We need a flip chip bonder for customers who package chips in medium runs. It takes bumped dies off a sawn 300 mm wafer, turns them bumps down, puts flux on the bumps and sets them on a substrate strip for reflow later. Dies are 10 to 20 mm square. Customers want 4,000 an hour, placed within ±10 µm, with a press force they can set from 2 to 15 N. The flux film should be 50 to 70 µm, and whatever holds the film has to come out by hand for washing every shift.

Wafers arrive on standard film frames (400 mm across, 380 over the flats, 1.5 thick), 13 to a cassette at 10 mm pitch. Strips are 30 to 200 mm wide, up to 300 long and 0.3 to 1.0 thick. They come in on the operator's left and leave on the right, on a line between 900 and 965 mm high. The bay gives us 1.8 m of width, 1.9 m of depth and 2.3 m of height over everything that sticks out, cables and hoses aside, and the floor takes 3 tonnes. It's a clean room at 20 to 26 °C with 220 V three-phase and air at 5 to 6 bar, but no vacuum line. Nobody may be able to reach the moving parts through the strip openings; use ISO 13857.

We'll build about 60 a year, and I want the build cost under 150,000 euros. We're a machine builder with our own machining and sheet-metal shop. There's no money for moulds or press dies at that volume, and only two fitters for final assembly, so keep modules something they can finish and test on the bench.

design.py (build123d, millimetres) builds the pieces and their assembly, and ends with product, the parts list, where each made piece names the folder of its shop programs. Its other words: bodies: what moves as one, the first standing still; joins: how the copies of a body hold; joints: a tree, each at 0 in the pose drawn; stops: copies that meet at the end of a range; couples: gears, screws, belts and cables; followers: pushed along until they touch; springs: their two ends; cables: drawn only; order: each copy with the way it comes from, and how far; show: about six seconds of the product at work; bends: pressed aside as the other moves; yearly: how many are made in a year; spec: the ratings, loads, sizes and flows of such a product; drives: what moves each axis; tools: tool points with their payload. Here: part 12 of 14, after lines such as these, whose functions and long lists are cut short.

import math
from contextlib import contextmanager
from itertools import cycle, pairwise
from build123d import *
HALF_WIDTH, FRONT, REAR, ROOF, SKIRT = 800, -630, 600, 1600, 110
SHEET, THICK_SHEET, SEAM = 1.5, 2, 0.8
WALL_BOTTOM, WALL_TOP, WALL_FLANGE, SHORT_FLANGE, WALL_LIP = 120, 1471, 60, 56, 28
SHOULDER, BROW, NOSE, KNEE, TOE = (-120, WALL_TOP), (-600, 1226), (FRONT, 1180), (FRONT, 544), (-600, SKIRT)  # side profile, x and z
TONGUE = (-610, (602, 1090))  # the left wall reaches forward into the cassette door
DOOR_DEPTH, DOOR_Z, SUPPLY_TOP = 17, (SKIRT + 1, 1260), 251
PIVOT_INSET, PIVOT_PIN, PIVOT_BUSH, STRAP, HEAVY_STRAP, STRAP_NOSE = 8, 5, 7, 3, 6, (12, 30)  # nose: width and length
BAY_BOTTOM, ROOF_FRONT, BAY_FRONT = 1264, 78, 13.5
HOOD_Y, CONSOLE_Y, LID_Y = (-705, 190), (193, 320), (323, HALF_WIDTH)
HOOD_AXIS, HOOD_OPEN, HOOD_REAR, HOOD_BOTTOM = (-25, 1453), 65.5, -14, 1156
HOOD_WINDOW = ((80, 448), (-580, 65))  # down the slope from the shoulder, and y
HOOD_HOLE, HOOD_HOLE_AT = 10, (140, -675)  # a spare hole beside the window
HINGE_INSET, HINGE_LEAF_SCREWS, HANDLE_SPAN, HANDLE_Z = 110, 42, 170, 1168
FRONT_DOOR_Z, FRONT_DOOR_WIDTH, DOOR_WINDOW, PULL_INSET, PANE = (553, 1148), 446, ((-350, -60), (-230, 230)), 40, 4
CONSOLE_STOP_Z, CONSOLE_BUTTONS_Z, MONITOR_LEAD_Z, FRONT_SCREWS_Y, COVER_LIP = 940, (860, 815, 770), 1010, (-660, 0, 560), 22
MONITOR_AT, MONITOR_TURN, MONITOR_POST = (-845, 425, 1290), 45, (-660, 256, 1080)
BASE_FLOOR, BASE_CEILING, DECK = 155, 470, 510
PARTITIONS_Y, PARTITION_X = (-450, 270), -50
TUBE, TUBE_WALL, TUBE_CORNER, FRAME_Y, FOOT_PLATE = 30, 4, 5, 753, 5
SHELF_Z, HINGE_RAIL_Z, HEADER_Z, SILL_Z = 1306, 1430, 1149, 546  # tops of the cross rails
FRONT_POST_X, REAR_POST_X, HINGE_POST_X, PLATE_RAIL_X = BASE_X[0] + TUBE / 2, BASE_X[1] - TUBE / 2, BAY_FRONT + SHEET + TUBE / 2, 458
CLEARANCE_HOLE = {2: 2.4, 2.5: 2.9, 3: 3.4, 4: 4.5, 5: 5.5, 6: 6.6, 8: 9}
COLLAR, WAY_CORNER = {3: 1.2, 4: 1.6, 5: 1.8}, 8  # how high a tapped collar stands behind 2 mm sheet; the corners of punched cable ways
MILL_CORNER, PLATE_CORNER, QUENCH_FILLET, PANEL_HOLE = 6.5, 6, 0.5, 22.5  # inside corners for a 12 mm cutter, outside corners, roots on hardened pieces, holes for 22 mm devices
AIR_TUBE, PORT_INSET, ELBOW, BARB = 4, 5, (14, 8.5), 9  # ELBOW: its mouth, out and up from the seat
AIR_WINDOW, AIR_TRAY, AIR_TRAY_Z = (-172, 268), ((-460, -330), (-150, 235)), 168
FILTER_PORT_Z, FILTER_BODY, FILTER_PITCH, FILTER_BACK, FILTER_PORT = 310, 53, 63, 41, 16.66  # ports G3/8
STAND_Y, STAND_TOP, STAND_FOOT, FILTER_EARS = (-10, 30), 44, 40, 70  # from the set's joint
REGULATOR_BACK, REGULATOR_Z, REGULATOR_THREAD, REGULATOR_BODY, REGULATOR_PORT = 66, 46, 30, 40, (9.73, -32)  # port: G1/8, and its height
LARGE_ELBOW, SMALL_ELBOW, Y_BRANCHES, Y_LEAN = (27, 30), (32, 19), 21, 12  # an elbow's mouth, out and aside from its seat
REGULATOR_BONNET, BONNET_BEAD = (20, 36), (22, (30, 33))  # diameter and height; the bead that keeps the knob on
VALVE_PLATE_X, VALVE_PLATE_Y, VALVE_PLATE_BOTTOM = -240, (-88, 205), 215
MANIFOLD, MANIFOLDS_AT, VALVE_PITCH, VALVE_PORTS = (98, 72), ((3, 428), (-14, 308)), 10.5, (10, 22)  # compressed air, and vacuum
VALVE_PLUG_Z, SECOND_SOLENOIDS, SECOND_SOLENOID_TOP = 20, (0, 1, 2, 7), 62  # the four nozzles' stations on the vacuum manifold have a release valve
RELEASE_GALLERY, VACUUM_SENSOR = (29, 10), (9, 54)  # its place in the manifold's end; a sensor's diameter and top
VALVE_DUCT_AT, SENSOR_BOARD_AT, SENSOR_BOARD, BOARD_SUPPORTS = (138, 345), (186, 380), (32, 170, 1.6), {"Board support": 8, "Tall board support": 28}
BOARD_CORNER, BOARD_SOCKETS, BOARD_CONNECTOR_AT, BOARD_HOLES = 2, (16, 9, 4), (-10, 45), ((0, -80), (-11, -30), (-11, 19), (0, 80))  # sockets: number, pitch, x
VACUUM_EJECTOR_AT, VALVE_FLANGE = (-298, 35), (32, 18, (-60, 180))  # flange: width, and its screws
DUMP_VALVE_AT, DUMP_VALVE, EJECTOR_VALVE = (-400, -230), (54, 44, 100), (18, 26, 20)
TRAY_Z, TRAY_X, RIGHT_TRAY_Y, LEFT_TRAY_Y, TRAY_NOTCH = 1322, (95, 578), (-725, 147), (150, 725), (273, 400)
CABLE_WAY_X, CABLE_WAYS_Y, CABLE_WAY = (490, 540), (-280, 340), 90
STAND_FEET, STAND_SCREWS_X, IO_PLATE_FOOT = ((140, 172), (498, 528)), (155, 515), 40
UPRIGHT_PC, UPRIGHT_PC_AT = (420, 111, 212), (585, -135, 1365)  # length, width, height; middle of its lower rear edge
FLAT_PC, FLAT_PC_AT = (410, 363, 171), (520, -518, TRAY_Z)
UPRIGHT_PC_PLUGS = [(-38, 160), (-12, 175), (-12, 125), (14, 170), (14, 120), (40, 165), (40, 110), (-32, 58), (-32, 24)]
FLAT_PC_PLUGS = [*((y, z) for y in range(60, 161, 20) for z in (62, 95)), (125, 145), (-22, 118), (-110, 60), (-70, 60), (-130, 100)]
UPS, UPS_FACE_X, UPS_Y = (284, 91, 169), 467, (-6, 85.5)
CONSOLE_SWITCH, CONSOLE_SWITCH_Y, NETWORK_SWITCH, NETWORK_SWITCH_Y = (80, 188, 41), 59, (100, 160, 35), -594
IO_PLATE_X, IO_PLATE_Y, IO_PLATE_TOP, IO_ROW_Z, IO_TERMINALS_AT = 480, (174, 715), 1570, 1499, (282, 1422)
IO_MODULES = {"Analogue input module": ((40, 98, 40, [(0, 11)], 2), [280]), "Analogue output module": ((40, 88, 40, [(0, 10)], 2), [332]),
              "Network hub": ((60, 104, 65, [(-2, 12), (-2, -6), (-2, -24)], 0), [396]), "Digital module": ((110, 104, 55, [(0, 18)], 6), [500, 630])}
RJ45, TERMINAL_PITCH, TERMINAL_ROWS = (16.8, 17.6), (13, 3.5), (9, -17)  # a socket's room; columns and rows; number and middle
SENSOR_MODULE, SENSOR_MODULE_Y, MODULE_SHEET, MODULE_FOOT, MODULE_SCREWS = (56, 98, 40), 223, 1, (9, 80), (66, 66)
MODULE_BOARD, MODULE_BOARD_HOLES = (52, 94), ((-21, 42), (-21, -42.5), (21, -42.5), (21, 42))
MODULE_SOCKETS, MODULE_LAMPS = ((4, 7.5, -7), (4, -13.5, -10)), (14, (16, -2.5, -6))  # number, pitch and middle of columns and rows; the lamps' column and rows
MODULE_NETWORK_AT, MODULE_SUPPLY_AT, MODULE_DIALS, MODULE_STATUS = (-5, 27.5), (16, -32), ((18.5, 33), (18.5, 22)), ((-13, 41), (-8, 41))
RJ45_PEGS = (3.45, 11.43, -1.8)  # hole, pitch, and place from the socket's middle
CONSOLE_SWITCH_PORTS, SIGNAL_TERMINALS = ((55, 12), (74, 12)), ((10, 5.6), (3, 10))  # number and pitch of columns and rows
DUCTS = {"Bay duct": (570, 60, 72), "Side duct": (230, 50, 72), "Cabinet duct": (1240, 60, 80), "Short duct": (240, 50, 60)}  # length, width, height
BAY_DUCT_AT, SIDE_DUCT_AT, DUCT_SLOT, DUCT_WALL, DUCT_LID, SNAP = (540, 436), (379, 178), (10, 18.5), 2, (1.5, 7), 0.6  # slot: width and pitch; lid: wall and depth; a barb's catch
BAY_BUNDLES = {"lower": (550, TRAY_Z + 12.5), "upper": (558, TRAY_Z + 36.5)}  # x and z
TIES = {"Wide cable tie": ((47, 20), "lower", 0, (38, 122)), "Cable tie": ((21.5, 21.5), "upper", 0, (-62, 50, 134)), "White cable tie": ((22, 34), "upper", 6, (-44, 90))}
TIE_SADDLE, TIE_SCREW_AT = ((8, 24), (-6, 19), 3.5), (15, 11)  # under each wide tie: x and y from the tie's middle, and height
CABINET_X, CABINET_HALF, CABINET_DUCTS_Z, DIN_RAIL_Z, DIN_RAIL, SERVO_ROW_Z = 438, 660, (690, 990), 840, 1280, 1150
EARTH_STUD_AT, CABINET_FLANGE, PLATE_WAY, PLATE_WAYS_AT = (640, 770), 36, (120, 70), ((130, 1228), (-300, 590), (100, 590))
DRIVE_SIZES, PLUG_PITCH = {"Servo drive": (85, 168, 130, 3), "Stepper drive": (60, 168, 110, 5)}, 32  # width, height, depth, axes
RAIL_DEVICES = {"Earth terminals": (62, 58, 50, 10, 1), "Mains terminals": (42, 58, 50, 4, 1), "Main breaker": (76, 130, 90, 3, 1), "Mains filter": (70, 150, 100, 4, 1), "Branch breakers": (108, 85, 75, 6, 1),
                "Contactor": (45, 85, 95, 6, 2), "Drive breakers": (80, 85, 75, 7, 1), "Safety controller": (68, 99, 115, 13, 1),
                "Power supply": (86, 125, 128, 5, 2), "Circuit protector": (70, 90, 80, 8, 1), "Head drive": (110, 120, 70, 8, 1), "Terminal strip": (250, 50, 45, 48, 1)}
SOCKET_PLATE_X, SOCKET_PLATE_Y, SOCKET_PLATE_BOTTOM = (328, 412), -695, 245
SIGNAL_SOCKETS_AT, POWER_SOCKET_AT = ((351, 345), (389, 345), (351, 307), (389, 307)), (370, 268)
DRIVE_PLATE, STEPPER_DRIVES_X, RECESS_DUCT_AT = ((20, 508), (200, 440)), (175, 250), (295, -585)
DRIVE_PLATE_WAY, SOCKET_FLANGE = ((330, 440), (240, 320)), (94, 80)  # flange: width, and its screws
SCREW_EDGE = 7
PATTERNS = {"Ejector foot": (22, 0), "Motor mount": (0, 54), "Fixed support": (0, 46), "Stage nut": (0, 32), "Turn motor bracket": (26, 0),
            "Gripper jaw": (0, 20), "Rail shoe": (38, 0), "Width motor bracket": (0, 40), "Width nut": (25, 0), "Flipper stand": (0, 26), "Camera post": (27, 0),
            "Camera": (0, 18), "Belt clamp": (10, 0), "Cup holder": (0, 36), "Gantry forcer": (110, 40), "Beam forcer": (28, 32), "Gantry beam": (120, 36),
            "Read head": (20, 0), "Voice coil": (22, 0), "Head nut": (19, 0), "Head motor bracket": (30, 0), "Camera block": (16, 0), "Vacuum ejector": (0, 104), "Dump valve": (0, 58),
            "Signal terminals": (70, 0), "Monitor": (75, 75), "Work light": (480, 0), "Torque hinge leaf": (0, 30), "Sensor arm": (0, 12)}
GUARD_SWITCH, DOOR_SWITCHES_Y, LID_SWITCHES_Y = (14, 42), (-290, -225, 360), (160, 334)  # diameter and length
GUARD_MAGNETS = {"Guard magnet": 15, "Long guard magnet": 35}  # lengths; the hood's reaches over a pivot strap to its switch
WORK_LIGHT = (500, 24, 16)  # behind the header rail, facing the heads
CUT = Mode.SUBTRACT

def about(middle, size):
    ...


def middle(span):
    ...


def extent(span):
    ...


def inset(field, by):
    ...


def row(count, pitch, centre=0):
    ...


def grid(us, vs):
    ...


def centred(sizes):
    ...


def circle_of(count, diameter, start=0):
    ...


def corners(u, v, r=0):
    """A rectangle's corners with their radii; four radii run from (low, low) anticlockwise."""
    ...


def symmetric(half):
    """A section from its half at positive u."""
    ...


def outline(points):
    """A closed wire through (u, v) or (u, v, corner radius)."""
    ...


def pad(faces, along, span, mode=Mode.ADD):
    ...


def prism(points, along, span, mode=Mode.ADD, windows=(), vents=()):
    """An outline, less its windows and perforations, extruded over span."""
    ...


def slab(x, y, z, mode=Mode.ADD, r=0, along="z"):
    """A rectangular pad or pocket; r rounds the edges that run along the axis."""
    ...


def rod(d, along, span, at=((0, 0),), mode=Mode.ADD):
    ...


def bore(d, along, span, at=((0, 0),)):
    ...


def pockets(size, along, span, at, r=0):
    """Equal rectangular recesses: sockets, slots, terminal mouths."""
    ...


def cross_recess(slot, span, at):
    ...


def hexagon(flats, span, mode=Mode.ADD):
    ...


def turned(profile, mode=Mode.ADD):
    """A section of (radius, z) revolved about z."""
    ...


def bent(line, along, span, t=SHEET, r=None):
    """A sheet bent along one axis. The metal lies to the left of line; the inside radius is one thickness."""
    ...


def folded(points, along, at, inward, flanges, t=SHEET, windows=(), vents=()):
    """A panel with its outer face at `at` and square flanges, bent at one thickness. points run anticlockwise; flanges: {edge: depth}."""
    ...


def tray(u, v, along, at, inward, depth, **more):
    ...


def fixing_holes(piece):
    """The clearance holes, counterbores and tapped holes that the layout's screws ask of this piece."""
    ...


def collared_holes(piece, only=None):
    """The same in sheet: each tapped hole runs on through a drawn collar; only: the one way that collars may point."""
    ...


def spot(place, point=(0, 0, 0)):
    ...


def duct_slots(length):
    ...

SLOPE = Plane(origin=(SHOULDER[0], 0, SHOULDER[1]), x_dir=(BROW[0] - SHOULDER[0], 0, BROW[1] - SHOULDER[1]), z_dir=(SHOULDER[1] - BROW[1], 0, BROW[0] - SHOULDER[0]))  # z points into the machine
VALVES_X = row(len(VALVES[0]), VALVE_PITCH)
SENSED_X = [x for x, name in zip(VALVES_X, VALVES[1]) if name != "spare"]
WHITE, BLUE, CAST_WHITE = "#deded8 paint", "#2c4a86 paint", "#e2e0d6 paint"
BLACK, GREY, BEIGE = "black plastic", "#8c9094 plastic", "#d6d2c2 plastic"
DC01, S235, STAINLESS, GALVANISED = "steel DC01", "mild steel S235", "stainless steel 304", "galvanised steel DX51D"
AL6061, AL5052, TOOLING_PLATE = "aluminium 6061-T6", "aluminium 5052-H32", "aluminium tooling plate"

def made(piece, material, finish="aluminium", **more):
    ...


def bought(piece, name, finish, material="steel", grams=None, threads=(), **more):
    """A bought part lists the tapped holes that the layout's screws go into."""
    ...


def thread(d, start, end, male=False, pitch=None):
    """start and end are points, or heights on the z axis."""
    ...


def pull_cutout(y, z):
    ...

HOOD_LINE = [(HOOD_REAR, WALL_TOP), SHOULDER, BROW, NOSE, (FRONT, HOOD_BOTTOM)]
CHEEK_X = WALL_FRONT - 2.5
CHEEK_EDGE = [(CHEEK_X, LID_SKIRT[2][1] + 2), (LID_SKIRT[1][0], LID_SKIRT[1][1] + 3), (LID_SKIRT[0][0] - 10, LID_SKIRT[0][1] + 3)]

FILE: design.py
def make_console():
    with BuildPart() as part:
        bent([(BAY_FRONT, HINGE_RAIL_Z - TUBE), (BAY_FRONT, WALL_TOP), SHOULDER, BROW, NOSE, (FRONT, SILL_Z), (FRONT_POST_X + 12, SILL_Z)], "y", inset([CONSOLE_Y], THICK_SHEET)[0], THICK_SHEET)
        bore(PANEL_HOLE, "x", (FRONT, FRONT + THICK_SHEET), grid([middle(CONSOLE_Y)], (CONSOLE_STOP_Z, *CONSOLE_BUTTONS_Z, MONITOR_LEAD_Z)))
        fixing_holes("Console")
    return part.part


def make_console_cheek():
    with BuildPart() as part:
        prism([*((*p, 2 * THICK_SHEET) for p in ((BAY_FRONT, WALL_TOP), SHOULDER, BROW, NOSE, (FRONT, SILL_Z))), (CHEEK_X, SILL_Z), *CHEEK_EDGE[:2], (BAY_FRONT, CHEEK_EDGE[1][1])], "y", about(0, THICK_SHEET))
    return part.part


DOOR_HEIGHT = about(0, extent(FRONT_DOOR_Z))


def make_front_door():
    """Turned over, it serves the other side."""
    with BuildPart() as part:
        tray((-FRONT_DOOR_WIDTH, 0), DOOR_HEIGHT, "x", 0, 1, DOOR_DEPTH, windows=[pull_cutout(PULL_INSET - FRONT_DOOR_WIDTH, 0), corners(*DOOR_WINDOW, 20)])
        bore(PIVOT_BUSH, "z", DOOR_HEIGHT, [(PIVOT_INSET, -PIVOT_INSET)])
    return part.part


def make_door_window():
    with BuildPart() as part:
        slab((SHEET, SHEET + PANE), *inset(DOOR_WINDOW, -15), r=10, along="x")
    return part.part


def make_cassette_door():
    tongue_x, tongue_z = TONGUE
    with BuildPart() as part:
        folded(corners((LID_Y[0] - LID_Y[1], 0), DOOR_HEIGHT), "x", 0, 1, {0: DOOR_DEPTH, 1: CHEEK_X - FRONT, 2: DOOR_DEPTH, 3: DOOR_DEPTH}, windows=[pull_cutout(PULL_INSET - FRONT_DOOR_WIDTH, 0)])
        slab((tongue_x - 3 - FRONT, 70), (-SHEET, 0), [z - middle(FRONT_DOOR_Z) for z in inset([tongue_z], -2)[0]], CUT)
        bore(PIVOT_BUSH, "z", DOOR_HEIGHT, [(PIVOT_INSET, -PIVOT_INSET)])
    return part.part


def make_hood():
    with BuildPart() as part:
        bent(HOOD_LINE, "y", inset([HOOD_Y], THICK_SHEET)[0], THICK_SHEET)
        extrude(SLOPE * Face(outline(corners(*HOOD_WINDOW, 22))), amount=2 * THICK_SHEET, both=True, mode=CUT)
        extrude(SLOPE * Pos(*HOOD_HOLE_AT) * Face(Wire.make_circle(HOOD_HOLE / 2)), amount=2 * THICK_SHEET, both=True, mode=CUT)
        fixing_holes("Hood")
    return part.part


def make_cassette_lid():
    with BuildPart() as part:
        bent(HOOD_LINE, "y", inset([LID_Y], THICK_SHEET)[0], THICK_SHEET)
        fixing_holes("Cassette lid")
    return part.part


def make_hood_cheek():
    with BuildPart() as part:
        prism([HOOD_LINE[0], *((*p, 2 * THICK_SHEET) for p in HOOD_LINE[1:-1]), HOOD_LINE[-1], (CHEEK_X, HOOD_BOTTOM), *CHEEK_EDGE], "y", about(0, THICK_SHEET))
    return part.part


def make_hood_window():
    with BuildPart() as part:
        slab(*inset(HOOD_WINDOW, -20), (THICK_SHEET, THICK_SHEET + PANE), r=10)
    return part.part


for piece in ("Lower cover", "Lower cover cheek", "Console", "Console cheek", "Front door"):
    made(piece, DC01, WHITE)
for piece in ("Hood", "Cassette lid", "Hood cheek"):
    made(piece, AL5052, WHITE)
for piece in ("Hood window", "Door window"):
    made(piece, "PC ESD", "clear")
made("Cassette door", DC01, BLUE)


def make_bow_handle():
    half, high = HANDLE_SPAN / 2, 32
    with BuildPart() as part:
        with BuildLine(Plane.XZ):
            FilletPolyline((-half, 0), (-half, high), (half, high), (half, 0), radius=12)
        with BuildSketch(), Locations((-half, 0)):
            Circle(4)
        sweep()
        fixing_holes("Bow handle")
    return part.part


def sector(inner, outer, start, end):
    """The outline of a stop lug or its track, between two angles."""
    angles = [math.radians(start + (end - start) * k / 4) for k in range(5)]
    return [(r * math.cos(a), r * math.sin(a)) for r, turn in ((outer, angles), (inner, angles[::-1])) for a in turn]


def make_torque_hinge_base():
    x, z = BAY_FRONT - HOOD_AXIS[0], HINGE_RAIL_Z - HOOD_AXIS[1]
    with BuildPart() as part:
        slab((x - 5, x), (-39, 39), (z - TUBE, z))
        for y in ((-23, -13), (13, 23)):
            prism([(x, z - TUBE), (x, z - 2), (12, z - 2), (12, 12, 11), (-12, 12, 11), (-12, z - 8)], "y", y)
        prism(sector(6, 10.5, 270 - HOOD_OPEN, 300), "y", (-18, 18), CUT)
        rod(7.9, "y", (-13, 13))
        fixing_holes("Torque hinge base")
    return part.part


def make_torque_hinge_leaf():
    top = WALL_TOP - THICK_SHEET - HOOD_AXIS[1]
    with BuildPart() as part:
        rod(22, "y", (-12.95, 12.95))
        slab((-25, 0), (-12.95, 12.95), (5, top))
        slab((-64, -20), (-23, 23), (top - 6, top))
        prism(sector(6.8, 9.5, 270, 300), "y", (-17, 17))
        bore(8, "y", (-13, 13))
        fixing_holes("Torque hinge leaf")
    return part.part


def make_push_button():
    with BuildPart() as part:
        turned([(0, -30), (11, -30), (11, 0), (15, 0), (15, 8), (12, 8), (12, 11), (0, 11)])
    return part.part


def make_monitor_arm():
    plate = Pos(*(Vector(MONITOR_AT) - Vector(MONITOR_POST))) * Rot(0, 0, MONITOR_TURN)
    elbow, level = spot(plate, (22, 0, 0)), 95
    with BuildPart() as part:
        slab((FRONT - MONITOR_POST[0] - 14, FRONT - MONITOR_POST[0]), (-30, 30), (-52, 52))
        rod(36, "z", (-40, level + 20))
        add(Solid.make_cylinder(14, math.hypot(*elbow[:2]), Plane(origin=(0, 0, level), z_dir=(*elbow[:2], 0))))
        rod(38, "z", (level - 20, elbow[2] + 20), [elbow[:2]])
        with Locations(plate * Pos(2, 0, 0)):
            Box(4, 95, 95)
        fixing_holes("Monitor arm")
    return part.part


def make_monitor():
    with BuildPart() as part:
        slab((-150, 150), (-95, 95), (0, 22), r=12)
        slab((-190, 190), (-120, 120), (22, 40), r=5)
        slab((-172, 172), (-97, 97), (38, 40), CUT)
        fixing_holes("Monitor")
    return part.part


def make_guard_switch():
    d, length = GUARD_SWITCH
    with BuildPart() as part:
        turned([(0, -5), (2.5, -5), (2.5, 0), (d / 2, 0), (d / 2, length, 1), (0, length)])
    return part.part


def make_work_light():
    length, width, high = WORK_LIGHT
    with BuildPart() as part:
        slab(about(0, length), about(0, width), (0, high / 2), r=2)
        slab(about(0, length - 40), about(0, width - 4), (0, high), r=(0, 0, high / 2 - 1, high / 2 - 1), along="x")
        fixing_holes("Work light")
    return part.part


bought("Work light", "LED machine light 500, 24 V 8 W", "#f2f2ec plastic", "aluminium", 220)
bought("Guard switch", "coded magnetic safety switch, two channels, 24 V 0.5 W", "#e8c020 plastic", "PBT-GF30", threads=[thread(5, 0, -5, True)])
for piece, length in GUARD_MAGNETS.items():
    bought(piece, f"self-adhesive coded magnet for a guard, {length} long", "#e8c020 plastic", "PBT-GF30")
# The hood weighs 9.2 to 13.4 N m over its swing: its two springs are set to 11.3, and their friction holds three times the rest
TORQUE_HINGE = "adjustable lift-assist torque hinge with end stops, spring 3 to 6 N m, friction 3.5 N m"
bought("Bow handle", "bow handle 8 x 150", "chrome")
bought("Torque hinge base", TORQUE_HINGE, "stainless steel")
bought("Torque hinge leaf", TORQUE_HINGE, "stainless steel")
bought("Push button", "illuminated push button 22 mm, 24 V", "#2c9a50 plastic", "PA6", threads=[thread(22, 0, -30, True, 1.5)])
bought("Monitor arm", "wall arm for a monitor, VESA 75", "black paint", "aluminium", 1300)
bought("Monitor", "touch monitor 15.6 inch, 230 V 20 W", BLACK, "ABS", 2600)


# ---- Air panel
def make_air_tray():
    with BuildPart() as part:
        tray(*AIR_TRAY, "z", AIR_TRAY_Z, -1, AIR_TRAY_Z - BASE_FLOOR, t=THICK_SHEET)
        collared_holes("Air tray")
    return part.part


def make_air_stand():
    foot = AIR_TRAY_Z - FILTER_PORT_Z
    with BuildPart() as part:
        bent([(FILTER_BACK, STAND_TOP), (FILTER_BACK, foot), (FILTER_BACK + STAND_FOOT, foot)], "y", STAND_Y, THICK_SHEET)
        collared_holes("Air stand")
    return part.part


def filter_body(top):
    """Port block with its gauge pad and collar, guarded bowl with its windows and latch, and drain cock."""
    half = FILTER_BODY / 2
    prism(corners(about(0, FILTER_BODY - 10), (-14, top), (0, 0, 4, 4)), "y", (-half, half))
    slab((-half, half), about(0, 27), (-14, top - 4), r=(0, 0, 3, 3), along="x")
    slab((-half, half), (-half, half), (-28, -14), r=7)
    turned([(0, -112), (23.5, -112, 8), (23.5, -28), (0, -28)])
    for y in ((-19, -11), (11, 19)):
        slab((-25, -12), y, (-92, -36), CUT, r=2.5, along="x")
    slab((-25, -20), about(0, 18), (-60, -28), CUT, r=(2, 2, 0, 0), along="x")
    prism([(-20, -54), (-half - 1, -54, 1), (-half - 1, -47, 1), (2 - half, -45), (2 - half, -28), (-20, -28)], "y", about(0, 15))
    turned([(0, -130), (4, -130), (4, -124), (7, -124), (7, -112), (0, -112)])
    rod(7, "x", (-12, 0), [(0, -119)])
    for s in (-1, 1):
        bore(FILTER_PORT, "y", (s * half, s * (half - 10)))
    bore(9, "y", (-half, half))


def filter_unit(top):
    with BuildPart() as part:
        filter_body(top)
    return part.part


def knob(d, z):
    """Ribbed, over a plain locking skirt."""
    turned([(0, z[0]), (d / 2, z[0]), (d / 2, z[0] + 7), (d / 2 - 1.2, z[0] + 8), (d / 2 - 2, z[1], 2), (0, z[1])])
    rod(3.5, "z", (z[0] + 6, z[1] - 2), circle_of(8, d - 4.2, 22.5))


def make_regulator_knob():
    with BuildPart() as part:
        slab(about(0, FILTER_BODY), about(0, FILTER_BODY), (22, 29), r=7)
        rod(7, "z", (29, 31.5), grid(about(0, 40), about(0, 40)))  # bonnet screws
        turned([(0, 29), *((19 - k % 2, 29 + k) for k in range(19)), (16, 47), (16, 50), (0, 50)])  # panel thread
        knob(36, (50, 86))
    return part.part


def make_pressure_switch():
    back = -FILTER_BODY / 2
    with BuildPart() as part:
        slab((back - 12, back), about(0, 22), about(4, 22), r=3, along="x")
        slab((back - 40, back - 12), about(0, 30), about(6, 30), r=2, along="x")
        slab((back - 40, back - 38.5), about(0, 25), (0, 17), CUT, r=1, along="x")
        for y in row(3, 9):
            slab((back - 41.5, back - 40), about(y, 7.5), (-6.5, -2), r=1.5, along="x")
    return part.part


def make_filter_regulator():
    """With its mist separator, on their joint bracket."""
    gap, units = about(0, FILTER_PITCH - FILTER_BODY), [Pos(0, y, 0) * filter_unit(top) for y, top in zip(about(0, FILTER_PITCH), (13, 22))]
    with BuildPart() as part:
        slab((-24, FILTER_BACK), gap, (-22, 22), r=3, along="y")
        slab((FILTER_BACK - 4, FILTER_BACK), (-9, 9), about(0, FILTER_EARS + 16), r=3, along="x")
        slab((-26, -24), about(0, 8.5), about(0, 38), r=2, along="x")  # the joint's strap
        rod(7.5, "x", (-29, -24), grid([0], about(0, 30)))  # clamp screw and hinge pin
        bore(3, "x", (-29, -26), [(0, 15)])
        bore(9, "y", gap)
        add(units)
        fixing_holes("Filter regulator")
    return part.part


def make_flipper_regulator():
    (port, port_z), body = REGULATOR_PORT, about(0, REGULATOR_BODY)
    with BuildPart() as part:
        slab(body, body, (-48, -14), r=5)
        rod(REGULATOR_BODY - 3, "z", (-14, 0))
        rod(REGULATOR_THREAD, "z", (0, 12))
        rod(REGULATOR_BONNET[0] - 0.1, "z", (0, REGULATOR_BONNET[1]))
        rod(BONNET_BEAD[0] - 0.1, "z", BONNET_BEAD[1])
        bore(6, "y", body, [(0, port_z)])
        bore(port, "y", (body[0], body[0] + 8), [(0, port_z)])
    return part.part


def make_flipper_regulator_knob():
    with BuildPart() as part:
        knob(REGULATOR_THREAD - 0.5, (12, 47))
        bore(REGULATOR_BONNET[0], "z", (0, REGULATOR_BONNET[1]))
        bore(BONNET_BEAD[0], "z", inset([BONNET_BEAD[1]], -0.05)[0])
    return part.part


def make_regulator_nut():
    with BuildPart() as part:
        rod(42, "z", (0, 7))
        rod(5, "z", (0, 7), circle_of(12, 41, 15))
        bore(REGULATOR_THREAD, "z", (0, 7))
    return part.part


def make_regulator_bracket():
    front, slot_z = FILTER_BACK - 4 - THICK_SHEET - REGULATOR_BACK, FILTER_EARS / 2 - REGULATOR_Z
    with BuildPart() as part:
        bent([(22, THICK_SHEET), (front, THICK_SHEET), (front, 2 * slot_z)], "y", about(0, 62), THICK_SHEET)
        bore(REGULATOR_THREAD + 0.5, "z", (0, THICK_SHEET))
        for y in about(0, 28):
            slab((front, front + THICK_SHEET), about(y, 25.5), about(slot_z, 5.5), CUT, r=2.7, along="x")
    return part.part


def make_elbow(port, flats, tube, out, up):
    """A stud elbow along z, its mouth with collar and release ring toward x."""
    body = 1.5 * tube + 1
    with BuildPart() as part:
        rod(port, "z", (-tube / 2 - 1, 3))
        hexagon(flats, (3, 10))
        turned([(0, 10), (body / 2, 10), (body / 2, out + body / 2 + 1.5, body / 3), (0, out + body / 2 + 1.5)])
        for d, x in ((body + 1, (0, up - 6)), (body + 3, (up - 6, up - 3)), (tube + 3, (up - 3, up - 1.5)), (body + 1, (up - 1.5, up))):
            rod(d, "x", x, [(0, out)])
        bore(tube, "x", (0, up), [(0, out)])
        bore(0.75 * tube, "z", (-tube, out + 1))
    return part.part


def make_y_fitting():
    branches = grid(about(0, Y_BRANCHES), [0])
    with BuildPart() as part:
        slab(about(0, Y_BRANCHES + 21), about(0, 21), (17, 29), r=10)
        for d, z in ((20, (3, 17)), (15, (1.5, 3)), (20, (0, 1.5))):
            rod(d, "z", z, branches)
        turned([(0, 29), (8.5, 29), (8.5, 35), (10.5, 37), (10.5, 51), (7.5, 51), (7.5, 52.5), (10, 52.5), (10, 54), (0, 54)])
        bore(12, "z", (0, 24), branches)
        bore(12, "z", (19, 54))
    return part.part


def make_check_valve():
    with BuildPart() as part:
        turned([(3, 0), (6, 0), (6, 13), (7, 13), (7, 29), (6, 29), (6, 42), (3, 42)])
    return part.part


def make_valve_plate():
    with BuildPart() as part:
        bent([(VALVE_PLATE_X + VALVE_FLANGE[0], BASE_CEILING), (VALVE_PLATE_X, BASE_CEILING), (VALVE_PLATE_X, VALVE_PLATE_BOTTOM)], "y", VALVE_PLATE_Y, THICK_SHEET)
        collared_holes("Valve plate")
    return part.part


def solenoid(x, root, tip):
    """A pilot with its manual override and its plug."""
    way = math.copysign(1, tip - root)
    slab(about(x, VALVE_PITCH - 0.7), (root, tip - 8 * way), (12, 44))
    slab(about(x, 7), (root, tip), about(VALVE_PLUG_Z, 12))
    bore(4.5, "z", (43, 44), [(x, root + 5 * way)])


def manifold(piece, *galleries):
    width, height = MANIFOLD
    slab(about(0, width), (-8, height / 2), (0, 20))
    for x in VALVES_X:
        slab(about(x, VALVE_PITCH - 0.7), (-8, height / 2 - 2), (20, 38))
        solenoid(x, -8, -height / 2)
    rod(8.5, "z", (38, 44), grid(VALVES_X, VALVE_PORTS))
    for gallery in galleries:
        bore(12, "x", gallery, [(8, 10)])
    fixing_holes(piece)


def make_valve_manifold():
    """A blocking disc parts the two circuits. The first station is a 3/2 valve with twin outlets, which keeps both flipper regulators fed; the others are 5/2."""
    disc = about(middle(VALVES_X[:2]), 2)
    with BuildPart() as part:
        manifold("Valve manifold", (-MANIFOLD[0] / 2, disc[0]), (disc[1], MANIFOLD[0] / 2))
        bore(AIR_TUBE, "z", (34, 44), grid(VALVES_X[1:], VALVE_PORTS))
        bore(6, "z", (34, 44), grid(VALVES_X[:1], VALVE_PORTS))
        bore(3, "y", VALVE_PORTS, [(VALVES_X[0], 34)])
    return part.part


def make_vacuum_manifold():
    """Each line has a sensor beside its port. Release air has a gallery of its own from each end: to left flipper and heads, and to the right flipper."""
    with BuildPart() as part:
        manifold("Vacuum manifold", (VALVES_X[0], MANIFOLD[0] / 2))
        bore(AIR_TUBE, "z", (34, 44), grid(SENSED_X, VALVE_PORTS[:1]))
        rod(VACUUM_SENSOR[0], "z", (44, VACUUM_SENSOR[1]), grid(SENSED_X, VALVE_PORTS[1:]))
        for gallery in ((-MANIFOLD[0] / 2, VALVES_X[2]), (VALVES_X[-1], MANIFOLD[0] / 2)):
            bore(6, "x", gallery, [RELEASE_GALLERY])
        for k in SECOND_SOLENOIDS:
            solenoid(VALVES_X[k], MANIFOLD[1] / 2 - 2, SECOND_SOLENOID_TOP)
    return part.part


def make_vacuum_ejector():
    with BuildPart() as part:
        slab((-25, 25), (-59, 59), (0, 3))
        slab((-25, 25), (-45, 45), (0, 110), r=3)
        for y in range(-36, 37, 9):  # silencer slots
            slab((-25, -19), about(y, 5), (68, 104), CUT)
        slab(about(0, EJECTOR_VALVE[0]), (45, 45 + EJECTOR_VALVE[1]), about(75, EJECTOR_VALVE[2]), r=2, along="y")  # supply valve
        bore(12, "y", (-45, 45), [(0, 40)])
        fixing_holes("Vacuum ejector")
    return part.part


def make_dump_valve():
    length, width, top = DUMP_VALVE
    with BuildPart() as part:
        slab(about(0, length), about(0, PATTERNS["Dump valve"][1] + 2 * SCREW_EDGE), (0, 3), r=3)
        slab(about(0, length), about(0, width), (0, 66), r=4)
        slab(about(0, 22), about(0, 30), (66, top), r=2)  # solenoid
        rod(14, "z", (66, 92), [(19, 0)])  # silencer
        rod(12, "z", (66, 78), [(-19, 0)])  # lock-out knob
        bore(12, "x", about(0, length), [(0, 40)])
        fixing_holes("Dump valve")
    return part.part

def make_sensor_board():
    width, height, t = SENSOR_BOARD
    with BuildPart() as part:
        slab(about(0, width), about(0, height), (0, t), r=BOARD_CORNER)
        bore(CLEARANCE_HOLE[3], "z", (0, t), BOARD_HOLES)
    return part.part


def make_board_support(piece):
    """It has a slit barb at each end."""
    high, neck = BOARD_SUPPORTS[piece], CLEARANCE_HOLE[3] / 2 - 0.02
    low, top = -THICK_SHEET, high + SENSOR_BOARD[2]
    with BuildPart() as part:
        turned([(0, low - 3), (1.2, low - 3), (neck + SNAP, low), (neck, low), (neck, 0), (3, 0), (3, high), (neck, high), (neck, top), (neck + SNAP, top), (1.2, top + 3), (0, top + 3)])
        for z in ((low - 3, 2), (high - 2, top + 3)):
            slab(about(0, 2 * SNAP), about(0, 6), z, CUT)
    return part.part


def make_board_connector():
    with BuildPart() as part:
        slab(about(0, 9), about(0, 33), (0, 9))  # IEC 60603-13, 20 ways
        prism([(-20, 9), (20, 9), (20, 22, 2), (10, 34, 2), (-10, 34, 2), (-20, 22, 2)], "x", about(0, 16))
        rod(12, "x", (-14, -8), [(0, 22)])
    return part.part


def make_duct(piece):
    """Its fingers step in at the top, with a groove for the lid's barbs."""
    (length, width, height), (wall, skirt) = DUCTS[piece], DUCT_LID
    side, neck, ledge, top = width / 2, width / 2 - wall, height - skirt, height - wall
    with BuildPart() as part:
        prism(symmetric([(side, 0), (side, ledge), (neck - SNAP, ledge), (neck - SNAP, ledge + 2), (neck, ledge + 2), (neck, top), (neck - DUCT_WALL, top), (neck - DUCT_WALL, ledge - DUCT_WALL),
                         (side - DUCT_WALL, ledge - DUCT_WALL), (side - DUCT_WALL, DUCT_WALL)]), "x", about(0, length))
        pockets((DUCT_SLOT[0], height - 24), "y", about(0, width), grid(duct_slots(length), [height / 2]), 3 * (piece == "Bay duct"))
        if piece == "Bay duct":  # its floor is cut away over the cable way, and its fingers where the side duct meets it
            slab(about(CABLE_WAYS_Y[1] - BAY_DUCT_AT[1], CABLE_WAY), (0, side - DUCT_WALL), (0, DUCT_WALL), CUT)
            slab((-length / 2, duct_slots(length)[1]), (neck - DUCT_WALL, side), (DUCT_WALL, height), CUT)
        fixing_holes(piece)
    return part.part


def make_duct_lid(piece):
    (length, width, height), (wall, skirt) = DUCTS[piece], DUCT_LID
    side, neck, ledge = width / 2, width / 2 - wall, height - skirt
    with BuildPart() as part:
        prism(symmetric([(neck, height - wall), (neck, ledge + 2), (neck - SNAP, ledge + 2), (neck, ledge), (side, ledge), (side, height, wall)]), "x", about(0, length))
        pockets((0.8, 0.8), "x", about(0, length), [(y, height) for s in (-1, 1) for y in row(3, 2.5, s * (side - 7))])
    return part.part


for piece in ("Air tray", "Air stand", "Valve plate"):
    made(piece, STAINLESS, "stainless steel")
made("Sensor board", "FR4", BLACK)
FILTER_SET, PNEUMATIC_GREY = "modular air set size 30, G3/8: filter regulator, mist separator, joint bracket and digital pressure switch 24 V 1 W", "#b9b8ac paint"
bought("Filter regulator", FILTER_SET, PNEUMATIC_GREY, "aluminium", 650, [thread(FILTER_PORT, *((0, s * ((FILTER_PITCH + FILTER_BODY) / 2 - deep), 0) for deep in (0, 10)), pitch=1.337) for s in (-1, 1)])
bought("Regulator knob", FILTER_SET, BLACK, "acetal (POM)", 60)
bought("Pressure switch", FILTER_SET, "#ecebe6 plastic", "PBT-GF30", 45)
FLIPPER_REGULATOR = "panel-mounted air regulator size 20, 0.2 to 2 bar, 6 mm push-in inlet, G1/8 outlet"
bought("Flipper regulator", FLIPPER_REGULATOR, PNEUMATIC_GREY, "aluminium", 140,
       [thread(REGULATOR_THREAD, 0, 12, True, 1.5), thread(REGULATOR_PORT[0], *((0, y - REGULATOR_BODY / 2, REGULATOR_PORT[1]) for y in (0, 8)), pitch=0.907)])
bought("Flipper regulator knob", FLIPPER_REGULATOR, BLACK, "acetal (POM)", 20)
bought("Regulator bracket", "angle bracket for an air regulator size 20", "nickel")
bought("Small elbow", "push-in elbow, 1/8 to 6 mm tube", "#26282c plastic", "PBT-GF30", 12, [thread(REGULATOR_PORT[0], 0, -4, True, 0.907)])
bought("Regulator nut", "lock nut M30 x 1.5", BEIGE, "acetal (POM)", threads=[thread(REGULATOR_THREAD, 0, 7, pitch=1.5)])
bought("Elbow fitting", "push-in elbow, 3/8 to 12 mm tube", "#34363a plastic", "PBT-GF30", 45, [thread(FILTER_PORT, 0, -7, True, 1.337)])
bought("Y fitting", "push-in Y union for 12 mm tube", "#34363a plastic", "PBT-GF30")
bought("Check valve", "in-line check valve with 6 mm push-in ports", "#ecebe6 plastic", "PBT-GF30")
bought("Valve manifold", "manifold with eight 10 mm solenoid valves, 24 V 0.35 W each", "#e4e4de plastic", "aluminium", 620)
bought("Vacuum manifold", "manifold with eight 10 mm vacuum valves, four release valves and seven vacuum sensors, 24 V 0.35 W each", "#e4e4de plastic", "aluminium", 700)
bought("Vacuum ejector", "multi-stage vacuum ejector with inlet filter and regulator, supply valve 24 V 1 W, check valve and silencer, -85 kPa, 100 l/min", "#a9aca8 paint", "aluminium", 700)
bought("Dump valve", "lockable soft-start and dump valve with position monitor and silencer, 12 mm push-in ports, 24 V 2 W", PNEUMATIC_GREY, "aluminium", 450)
bought("Board connector", "20-way box header with its hooded plug", GREY, "PBT-GF30", 25)
for piece, high in BOARD_SUPPORTS.items():
    bought(piece, f"snap-in circuit board support, {high} high", BLACK, "PA6")
for piece, (length, width, height) in DUCTS.items():
    bought(piece, f"slotted wiring duct {width} x {height}, {length} long", GREY, "PVC")
    bought(f"{piece} lid", f"lid for wiring duct, {width} wide, {length} long", GREY, "PVC")


# ---- Electronics bay
def bay_tray(piece, y, cable_way):
    with BuildPart() as part:
        tray(TRAY_X, y, "z", TRAY_Z, -1, TRAY_Z - SHELF_Z - THICK_SHEET, t=THICK_SHEET)
        slab(*cable_way, (SHELF_Z, TRAY_Z), CUT, r=8)
        collared_holes(piece)
    return part.part


def make_right_bay_tray():
    return bay_tray("Right bay tray", RIGHT_TRAY_Y, (CABLE_WAY_X, about(CABLE_WAYS_Y[0], CABLE_WAY)))


def make_left_bay_tray():
    return bay_tray("Left bay tray", LEFT_TRAY_Y, ((CABLE_WAY_X[0], REAR), TRAY_NOTCH))


def make_computer_stand():
    (_, y, top), ((toe, front), (rear, heel)) = UPRIGHT_PC_AT, STAND_FEET
    with BuildPart() as part:
        bent([(toe, TRAY_Z), (front, TRAY_Z), (front, top - THICK_SHEET), (rear, top - THICK_SHEET), (rear, TRAY_Z), (heel, TRAY_Z)], "y", about(y, UPRIGHT_PC[1] + 40), THICK_SHEET)
        collared_holes("Computer stand")
    return part.part


def make_io_plate():
    with BuildPart() as part:
        bent([(IO_PLATE_X - IO_PLATE_FOOT, TRAY_Z), (IO_PLATE_X, TRAY_Z), (IO_PLATE_X, IO_PLATE_TOP)], "y", IO_PLATE_Y, THICK_SHEET)
        slab(TRAY_X, about(SIDE_DUCT_AT[1], DUCTS["Side duct"][1] + 6), (SHELF_Z, TRAY_Z + DUCTS["Side duct"][2] + DUCT_LID[1] + 2), CUT, r=3, along="x")
        collared_holes("IO plate")
    return part.part


def computer_case(piece, size):
    length, width, height = size
    slab((-length, 0), about(0, width), (0, height), r=(0, 0, 2, 2), along="x")
    slab((20 - length, -40), about(0, width + 40), (0, 2), r=3)
    keyholes = grid((-70, -110, 50 - length), about(0, width + 22))
    pockets((22, 5), "z", (0, 2), keyholes, 2.4)
    bore(10, "z", (0, 2), keyholes)
    bore(4.5, "z", (0, 2), grid([-90], about(0, width + 22)))
    slab((-3, 0), about(0, width - 6), (3, height - 3), CUT)
    fixing_holes(piece)


def make_sequence_computer():
    length, width, height = UPRIGHT_PC
    with BuildPart() as part:
        computer_case("Sequence computer", UPRIGHT_PC)
        for y, z in UPRIGHT_PC_PLUGS:
            slab((-3, 8), about(y, 16), about(z, 38 if z > 100 else 22), r=2, along="x")
        pockets((4, 50), "x", (-6, 0), grid(row(7, 8, 18), [42]))
        side = (-width / 2, 1 - width / 2)
        slab((-80, -47), side, (107, 160), CUT, r=9, along="y")  # finger grip of the cover
        slab((-76, -51), side, (111, 156), r=6, along="y")
        for y in (side, (-side[0], -side[1])):
            for z in (8, height - 18):  # the cover's seams
                slab((-length, 0), y, about(z, 2), CUT)
            slab((40 - length, -40), y, (height - 38, height - 35), CUT)
            bore(6, "y", y, grid([-10], (48, height - 40)))  # cover screws
    return part.part


def make_vision_computer():
    with BuildPart() as part:
        computer_case("Vision computer", FLAT_PC)
        pockets((14, 125), "x", (-4, 0), grid(row(7, 20.3, 100), [95]))  # card slots
        rod(11, "x", (-4, 16), FLAT_PC_PLUGS)
        for y, z in FLAT_PC_PLUGS:
            slab((-4, 6), about(y, 13), about(z, 26), r=2, along="x")
        slab((-4, 2), (-175, -35), (108, 166))  # power supply
        pockets((6, 6), "x", (-9, 2), grid(row(14, 8.5, -105), row(6, 8.5, 138)))
        slab((-4, 9), (25, 176), (160, 162))  # the cards' ledge, with their screws
        rod(6, "z", (162, 165), grid([4], row(7, 20.3, 100)))
    return part.part


def make_backup_supply():
    length, width, height = UPS
    with BuildPart() as part:
        slab((-length, 0), about(0, width), (0, height), r=(2, 2, 7, 7), along="x")
        for s in (-1, 1):
            slab((-2, 0), (s * 25, s * 40), (8, height - 11), CUT)
        pockets((16, 4), "x", (-3, 0), grid([0], row(4, 11, height - 30)), 1.9)
        bore(18, "x", (-1.5, 0), [(0, height - 68)])
        rod(15, "x", (-2, 1), [(0, height - 68)])
    return part.part


def make_console_switch():
    length, width, height = CONSOLE_SWITCH
    with BuildPart() as part:
        slab((-length, 0), about(0, width), (0, height), r=3, along="y")
        pockets((5, 26), "x", (-3, 0), grid(row(4, 18), [height / 2]), 2.4)
        for y in row(4, 18):  # a key and two lamps for each computer
            slab((-3, 1), about(y, 3.6), about(height / 2 + 5, 13), r=1.7, along="x")
        rod(3, "x", (-3, 0), grid(row(4, 18), about(height / 2 - 7.5, 4.5)))
        pockets((13, 6), "x", (-8, 0), CONSOLE_SWITCH_PORTS)
    return part.part


def make_network_switch():
    length, width, height = NETWORK_SWITCH
    with BuildPart() as part:
        slab((-length, 0), about(0, width), (0, height), r=2, along="x")
        pockets((12, 11), "x", (-12, 0), grid(row(8, 16), [height / 2]))
    return part.part


def make_io_module(piece):
    (width, height, depth, sockets, columns), _ = IO_MODULES[piece]
    dials, levels = grid((-8, 3), [height / 2 - 13]) if columns else grid([-18], (27, 38)), row(TERMINAL_ROWS[0], TERMINAL_PITCH[1], TERMINAL_ROWS[1])
    with BuildPart() as part:
        slab(about(0, width), about(0, height), (0, depth), r=2)
        slab((-6, 6), about(0, height + 16), (0, 2), r=3)
        for u, v in dials:  # address switches
            slab(about(u, 10), about(v, 10), (depth, depth + 2))
        bore(6, "z", (depth, depth + 2), dials)
        rod(5, "z", (depth, depth + 2), dials)
        cross_recess((3.5, 0.7), (depth + 1, depth + 2), dials)
        pockets((3, 2.5), "z", (depth - 2, depth), grid([13], about(height / 2 - 12, 5)))  # lamps
        for u, v in sockets:
            slab(about(u, 2 * RJ45[0]), about(v, RJ45[1] - 1), (depth, depth + 1.5))
            pockets((12, 11), "z", (depth - 12, depth + 1.5), grid(about(u, RJ45[0]), [v]))
        for u in row(columns, TERMINAL_PITCH[0]):
            slab(about(u, TERMINAL_PITCH[0] - 1.5), (levels[0] - 2.5, levels[-1] + 2.5), (depth, depth + 8))
            bore(2.5, "z", (depth, depth + 8), grid([u], levels))
        if not columns:  # supply plug
            slab(about(-15, 16), about(-40, 11), (depth, depth + 8))
            pockets((3, 4), "z", (depth + 3, depth + 8), grid(row(3, 5, -15), [-40]))
        fixing_holes(piece)
    return part.part


def make_sensor_module_cover():
    (width, height, depth), t, (foot, foot_length) = SENSOR_MODULE, MODULE_SHEET, MODULE_FOOT
    columns, levels = (row(*pattern) for pattern in MODULE_SOCKETS)
    windows = [corners((columns[0] - 4, columns[-1] + 4), (levels[-1] - 6, levels[0] + 6), 1), corners(about(MODULE_NETWORK_AT[0], 2 * RJ45[0] + 1), about(MODULE_NETWORK_AT[1], RJ45[1] + 0.6), 0.5),
               corners(about(MODULE_SUPPLY_AT[0], 8), about(MODULE_SUPPLY_AT[1], 9), 1), *(corners(about(MODULE_LAMPS[0], 3), about(v, 1.3)) for v in row(*MODULE_LAMPS[1]))]
    with BuildPart() as part:
        bent(symmetric([(width / 2, depth), (width / 2, t), (width / 2 + foot, t)][::-1]), "y", about(0, height), t)
        for u, v in grid((-1, 1), (-1, 1)):
            slab((u * (width / 2 - t), u * width), (v * foot_length / 2, v * height), (0, 4 * t), CUT)
        pad([Face(outline(window)) for window in windows], "z", (depth - t, depth), CUT)
        bore(6, "z", (depth - t, depth), MODULE_DIALS)
        bore(3, "z", (depth - t, depth), MODULE_STATUS)
        fixing_holes("Sensor module cover")
    return part.part


def make_sensor_module_board():
    with BuildPart() as part:
        slab(*centred(MODULE_BOARD), (0, SENSOR_BOARD[2]), r=BOARD_CORNER)
        bore(CLEARANCE_HOLE[3], "z", (0, SENSOR_BOARD[2]), MODULE_BOARD_HOLES)
        for u in about(MODULE_NETWORK_AT[0], RJ45[0]):
            bore(RJ45_PEGS[0], "z", (0, SENSOR_BOARD[2]), grid(about(u, RJ45_PEGS[1]), [MODULE_NETWORK_AT[1] + RJ45_PEGS[2]]))
    return part.part


def make_cable_tie(piece):
    loop, strap = centred(TIES[piece][0]), 1.2
    r = min(TIES[piece][0]) / 2 - 0.1
    with BuildPart() as part:
        prism(corners(*inset(loop, -strap), r + strap), "y", about(0, 4.5), windows=[corners(*loop, r)])
        slab((loop[0][1], loop[0][1] + 4.5), about(0, 7), about(0, 7), r=1, along="x")
        if TIES[piece][1] == "lower":  # its saddle and their screw are drawn in one piece with it
            floor = TRAY_Z - BAY_BUNDLES["lower"][1]
            top = floor + TIE_SADDLE[2]
            slab(*TIE_SADDLE[:2], (floor, top), r=(1, 1, 5, 5))
            bore(7.5, "z", (top - 2, top), [TIE_SCREW_AT])
            rod(5.6, "z", (floor, top), [TIE_SCREW_AT])
            rod(3, "z", (floor - 3, floor), [TIE_SCREW_AT])
            cross_recess((3.2, 0.7), (top - 1.4, top), [TIE_SCREW_AT])
    return part.part


def make_signal_terminals():
    with BuildPart() as part:
        slab((-40, 40), (-6, 6), (0, 2), r=3)
        slab((-30, 30), (-16, 16), (0, 36))
        pockets((3.5, 4), "z", (28, 36), grid(*(row(*pattern) for pattern in SIGNAL_TERMINALS)))
        fixing_holes("Signal terminals")
    return part.part


for piece in ("Right bay tray", "Left bay tray", "Computer stand", "IO plate"):
    made(piece, STAINLESS, "stainless steel")
bought("Sequence computer", "industrial computer, five-slot wall-mount case, with motion network card, 230 V 270 W", "#b4b8c2 paint", grams=5500)
bought("Vision computer", "industrial computer with frame grabbers, 230 V 400 W", "zinc steel", grams=11000)
bought("Backup supply", "uninterruptible power supply 500 VA, 230 V 300 W", BEIGE, "ABS", 6300)
bought("Console switch", "four-port keyboard, video and mouse switch, 5 V 3 W", "#a8a498 paint", grams=750)
bought("Network switch", "eight-port Ethernet switch, 12 V 5 W", "black paint", grams=450)
made("Sensor module cover", DC01, "black paint")
made("Sensor module board", "FR4", BLACK)
for piece, name, finish in (("Analogue input module", "8 analogue inputs", "#d8b4bc paint"), ("Analogue output module", "8 analogue outputs", "#9cc0dc paint"),
                            ("Network hub", "hub", "#a4a8a8 paint"), ("Digital module", "32 inputs and 16 outputs", "#6c686c paint")):
    bought(piece, f"fieldbus module, {name}, 24 V 3 W", finish, grams=260)
bought("Signal terminals", "distribution terminal block, 30 ways", "#2884d4 plastic", "PA6")
for piece, ((width, height), bundle, *_) in TIES.items():
    screws = [thread(3, *((*TIE_SCREW_AT, TRAY_Z - BAY_BUNDLES[bundle][1] - deep) for deep in (0, 3)), True)] * (bundle == "lower")
    bought(piece, f"cable tie 4.5 x {100 if width == height else 150}, {'natural' if 'White' in piece else 'black'}" + ", with saddle mount and M3 screw" * len(screws),
           "#ecebe6 plastic" if "White" in piece else BLACK, "PA6", threads=screws)


# ---- Power cabinet, drives and sockets
def make_cabinet_plate():
    back, top = CABINET_X - THICK_SHEET, SHELF_Z - TUBE
    with BuildPart() as part:
        bent([(back + CABINET_FLANGE, top), (back, top), (back, DECK), (back + CABINET_FLANGE, DECK)], "y", (-CABINET_HALF, CABINET_HALF), THICK_SHEET)
        pockets(PLATE_WAY, "x", (back, CABINET_X), PLATE_WAYS_AT, WAY_CORNER)  # cable ways to the gantries and the stage
        collared_holes("Cabinet plate")
    return part.part


def make_din_rail():
    half = [(13.5, 0), (13.5, 6.5), (17.5, 6.5), (17.5, 7.5), (12.5, 7.5), (12.5, 1)]  # EN 60715 TH35-7.5
    with BuildPart() as part:
        prism(symmetric(half), "x", about(0, DIN_RAIL))
        fixing_holes("DIN rail")
    return part.part


def make_rail_device(piece):
    width, height, depth, poles, _ = RAIL_DEVICES[piece]
    half = [(17.55, 7.5), (17.55, 6.45), (17, 6.45), (17.55, 4), (19, 4), (19, 7.5), (height / 2, 7.5), (height / 2, depth - 14), (height / 2 - 15, depth - 14), (height / 2 - 15, depth)]
    ways = row(poles, (width - 2) / poles)
    with BuildPart() as part:
        prism(symmetric(half), "x", about(0, width))
        bore(3.5, "z", (depth - 22, depth), grid(ways, about(0, height - 14)))  # terminal screws
        for s in (-1, 1):
            bore(3.5, "y", (s * height / 2, s * (height / 2 - 8)), grid(ways, [depth - 27]))
        if "reaker" in piece:
            slab(about(0, 0.7 * width), (2, 10), (depth, depth + 10))
        elif "erminal" in piece:  # one block a pole
            pockets((0.6, height), "z", (depth - 15, depth), grid([middle(pair) for pair in pairwise(ways)], [0]))
        elif piece == "Contactor":  # mirror contacts
            slab(about(0, width - 2), about(0, 36), (depth, depth + 22), r=2)
        elif piece in ("Power supply", "Head drive"):  # vents
            pockets((4, 0.5 * height), "z", (depth - 4, depth), grid(row(int(width / 9) - 1, 9), [0]))
    return part.part


def make_earth_stud():
    with BuildPart() as part:
        rod(5, "z", (-4, 16))
        for z in ((0, 5.5), (7.5, 11.5)):
            hexagon(8, z)
        rod(10, "z", (5.5, 7.5))
        slab((-12, 0), about(0, 6), (5.5, 6.5))
        rod(7, "x", (-22, -11), [(0, 6)])
        bore(5, "x", (-22, -14), [(0, 6)])
    return part.part


def make_drive(piece):
    width, height, depth, axes = DRIVE_SIZES[piece]
    with BuildPart() as part:
        slab(about(0, width), about(0, height + 24), (0, 3))
        slab(about(0, width), about(0, height), (0, depth - 10))
        pockets((4, 35), "y", about(0, height), grid(row(int(width / 8) - 1, 8), [24]))  # heat sink
        for x, y in grid(about(0, width / 2), row(axes, PLUG_PITCH)):  # motor and encoder plugs
            slab(about(x, 14), about(y, 26), (depth - 10, depth))
        fixing_holes(piece)
    return part.part


def make_drive_plate():
    with BuildPart() as part:
        slab(DRIVE_PLATE[0], (PARTITIONS_Y[0] - THICK_SHEET, PARTITIONS_Y[0]), DRIVE_PLATE[1], r=5, along="y")
        slab(DRIVE_PLATE_WAY[0], (PARTITIONS_Y[0] - THICK_SHEET, PARTITIONS_Y[0]), DRIVE_PLATE_WAY[1], CUT, r=WAY_CORNER, along="y")  # cable way
        collared_holes("Drive plate")
    return part.part


def make_socket_plate():
    with BuildPart() as part:
        bent([(SOCKET_PLATE_Y + SOCKET_FLANGE[0], BASE_CEILING), (SOCKET_PLATE_Y, BASE_CEILING), (SOCKET_PLATE_Y, SOCKET_PLATE_BOTTOM)], "x", SOCKET_PLATE_X, THICK_SHEET)
        bore(PANEL_HOLE, "y", (SOCKET_PLATE_Y, SOCKET_PLATE_Y + THICK_SHEET), [*SIGNAL_SOCKETS_AT, POWER_SOCKET_AT])
        fixing_holes("Socket plate")
    return part.part


for piece in ("Cabinet plate", "Drive plate"):
    made(piece, GALVANISED, "zinc steel")
made("Socket plate", STAINLESS, "stainless steel")
bought("Earth stud", "earth stud M5 with ring lug, lock washer and nut", "brass", "brass", threads=[thread(5, 0, -4, True)])
bought("DIN rail", f"DIN rail 35 x 7.5 x {DIN_RAIL}", "zinc steel")
for piece, name, finish, grams in (("Mains terminals", "terminal blocks 10 mm2, three phases and earth", GREY, 110), ("Main breaker", "lockable main breaker and isolator, 3 poles, 230 V 25 A", BLACK, 750),
                                   ("Mains filter", "mains filter, 3 phases, 250 V 30 A", "zinc steel", 1200), ("Branch breakers", "three two-pole circuit breakers, 230 V 6 A", BEIGE, 720),
                                   ("Contactor", "contactor, 4 poles and a mirror contact, 25 A, coil 24 V 5 W", GREY, 520), ("Earth terminals", "ten bridged earth terminal blocks 4 mm2", "#8cb428 plastic", 150),
                                   ("Drive breakers", "four two-pole circuit breakers, 230 V 6 A, on a three-phase busbar with feed terminals", BEIGE, 560),
                                   ("Safety controller", "safety controller with 14 two-channel inputs and 8 outputs, some delayed, 24 V 6 W", "#e8c020 plastic", 450),
                                   ("Power supply", "power supply 230 V to 24 V 480 W", "aluminium", 1500), ("Head drive", "four-axis low-voltage servo drive, 24 V 100 W", BLACK, 450),
                                   ("Circuit protector", "electronic circuit protector, two feeds, eight channels of 2 to 6 A, 24 V", GREY, 200), ("Terminal strip", "48 terminal blocks 2.5 mm2", GREY, 420)):
    bought(piece, name + ", with DIN rail clip", finish, "PA6", grams)
bought("Servo drive", "three-axis servo drive with safe torque off, 200 V 1000 W", "#3a3c40 plastic", "aluminium", 1900)
bought("Stepper drive", "five-axis stepper drive, 24 V 120 W", "black paint", "aluminium", 850)
for piece, name in (("Signal socket", "circular panel socket, M22, for handler signals, 24 V"), ("Power socket", "circular panel socket, M22, 230 V 6 A")):
    bought(piece, name, "#2c2e2a plastic", "PA6", threads=[thread(22, 0, -16, True, 1.5)])


def make_mains_plug():
    with BuildPart() as part:
        turned([(9, 0), (16, 0), (18, 28), (28, 45), (30, 100), (33, 100), (33, 112), (28.5, 112), (28.5, 156), (26, 156), (26, 112), (0, 112), (0, 30), (9, 30)])
        rod(6, "z", (112, 150), circle_of(4, 30))
    return part.part


def make_air_coupler():
    with BuildPart() as part:
        turned([(6, 0), (11, 0), (11, 26), (8, 28), (8, 34), (6, 36), (8, 38), (6.5, 48), (4, 48), (4, 20), (6, 20)])
    return part.part


bought("Mains plug", "IEC 60309 plug, three poles and earth, 230 V 32 A", BLACK, "PA6", 250)
bought("Air coupler", "quick coupling plug for 12 mm tube", "nickel", "brass")
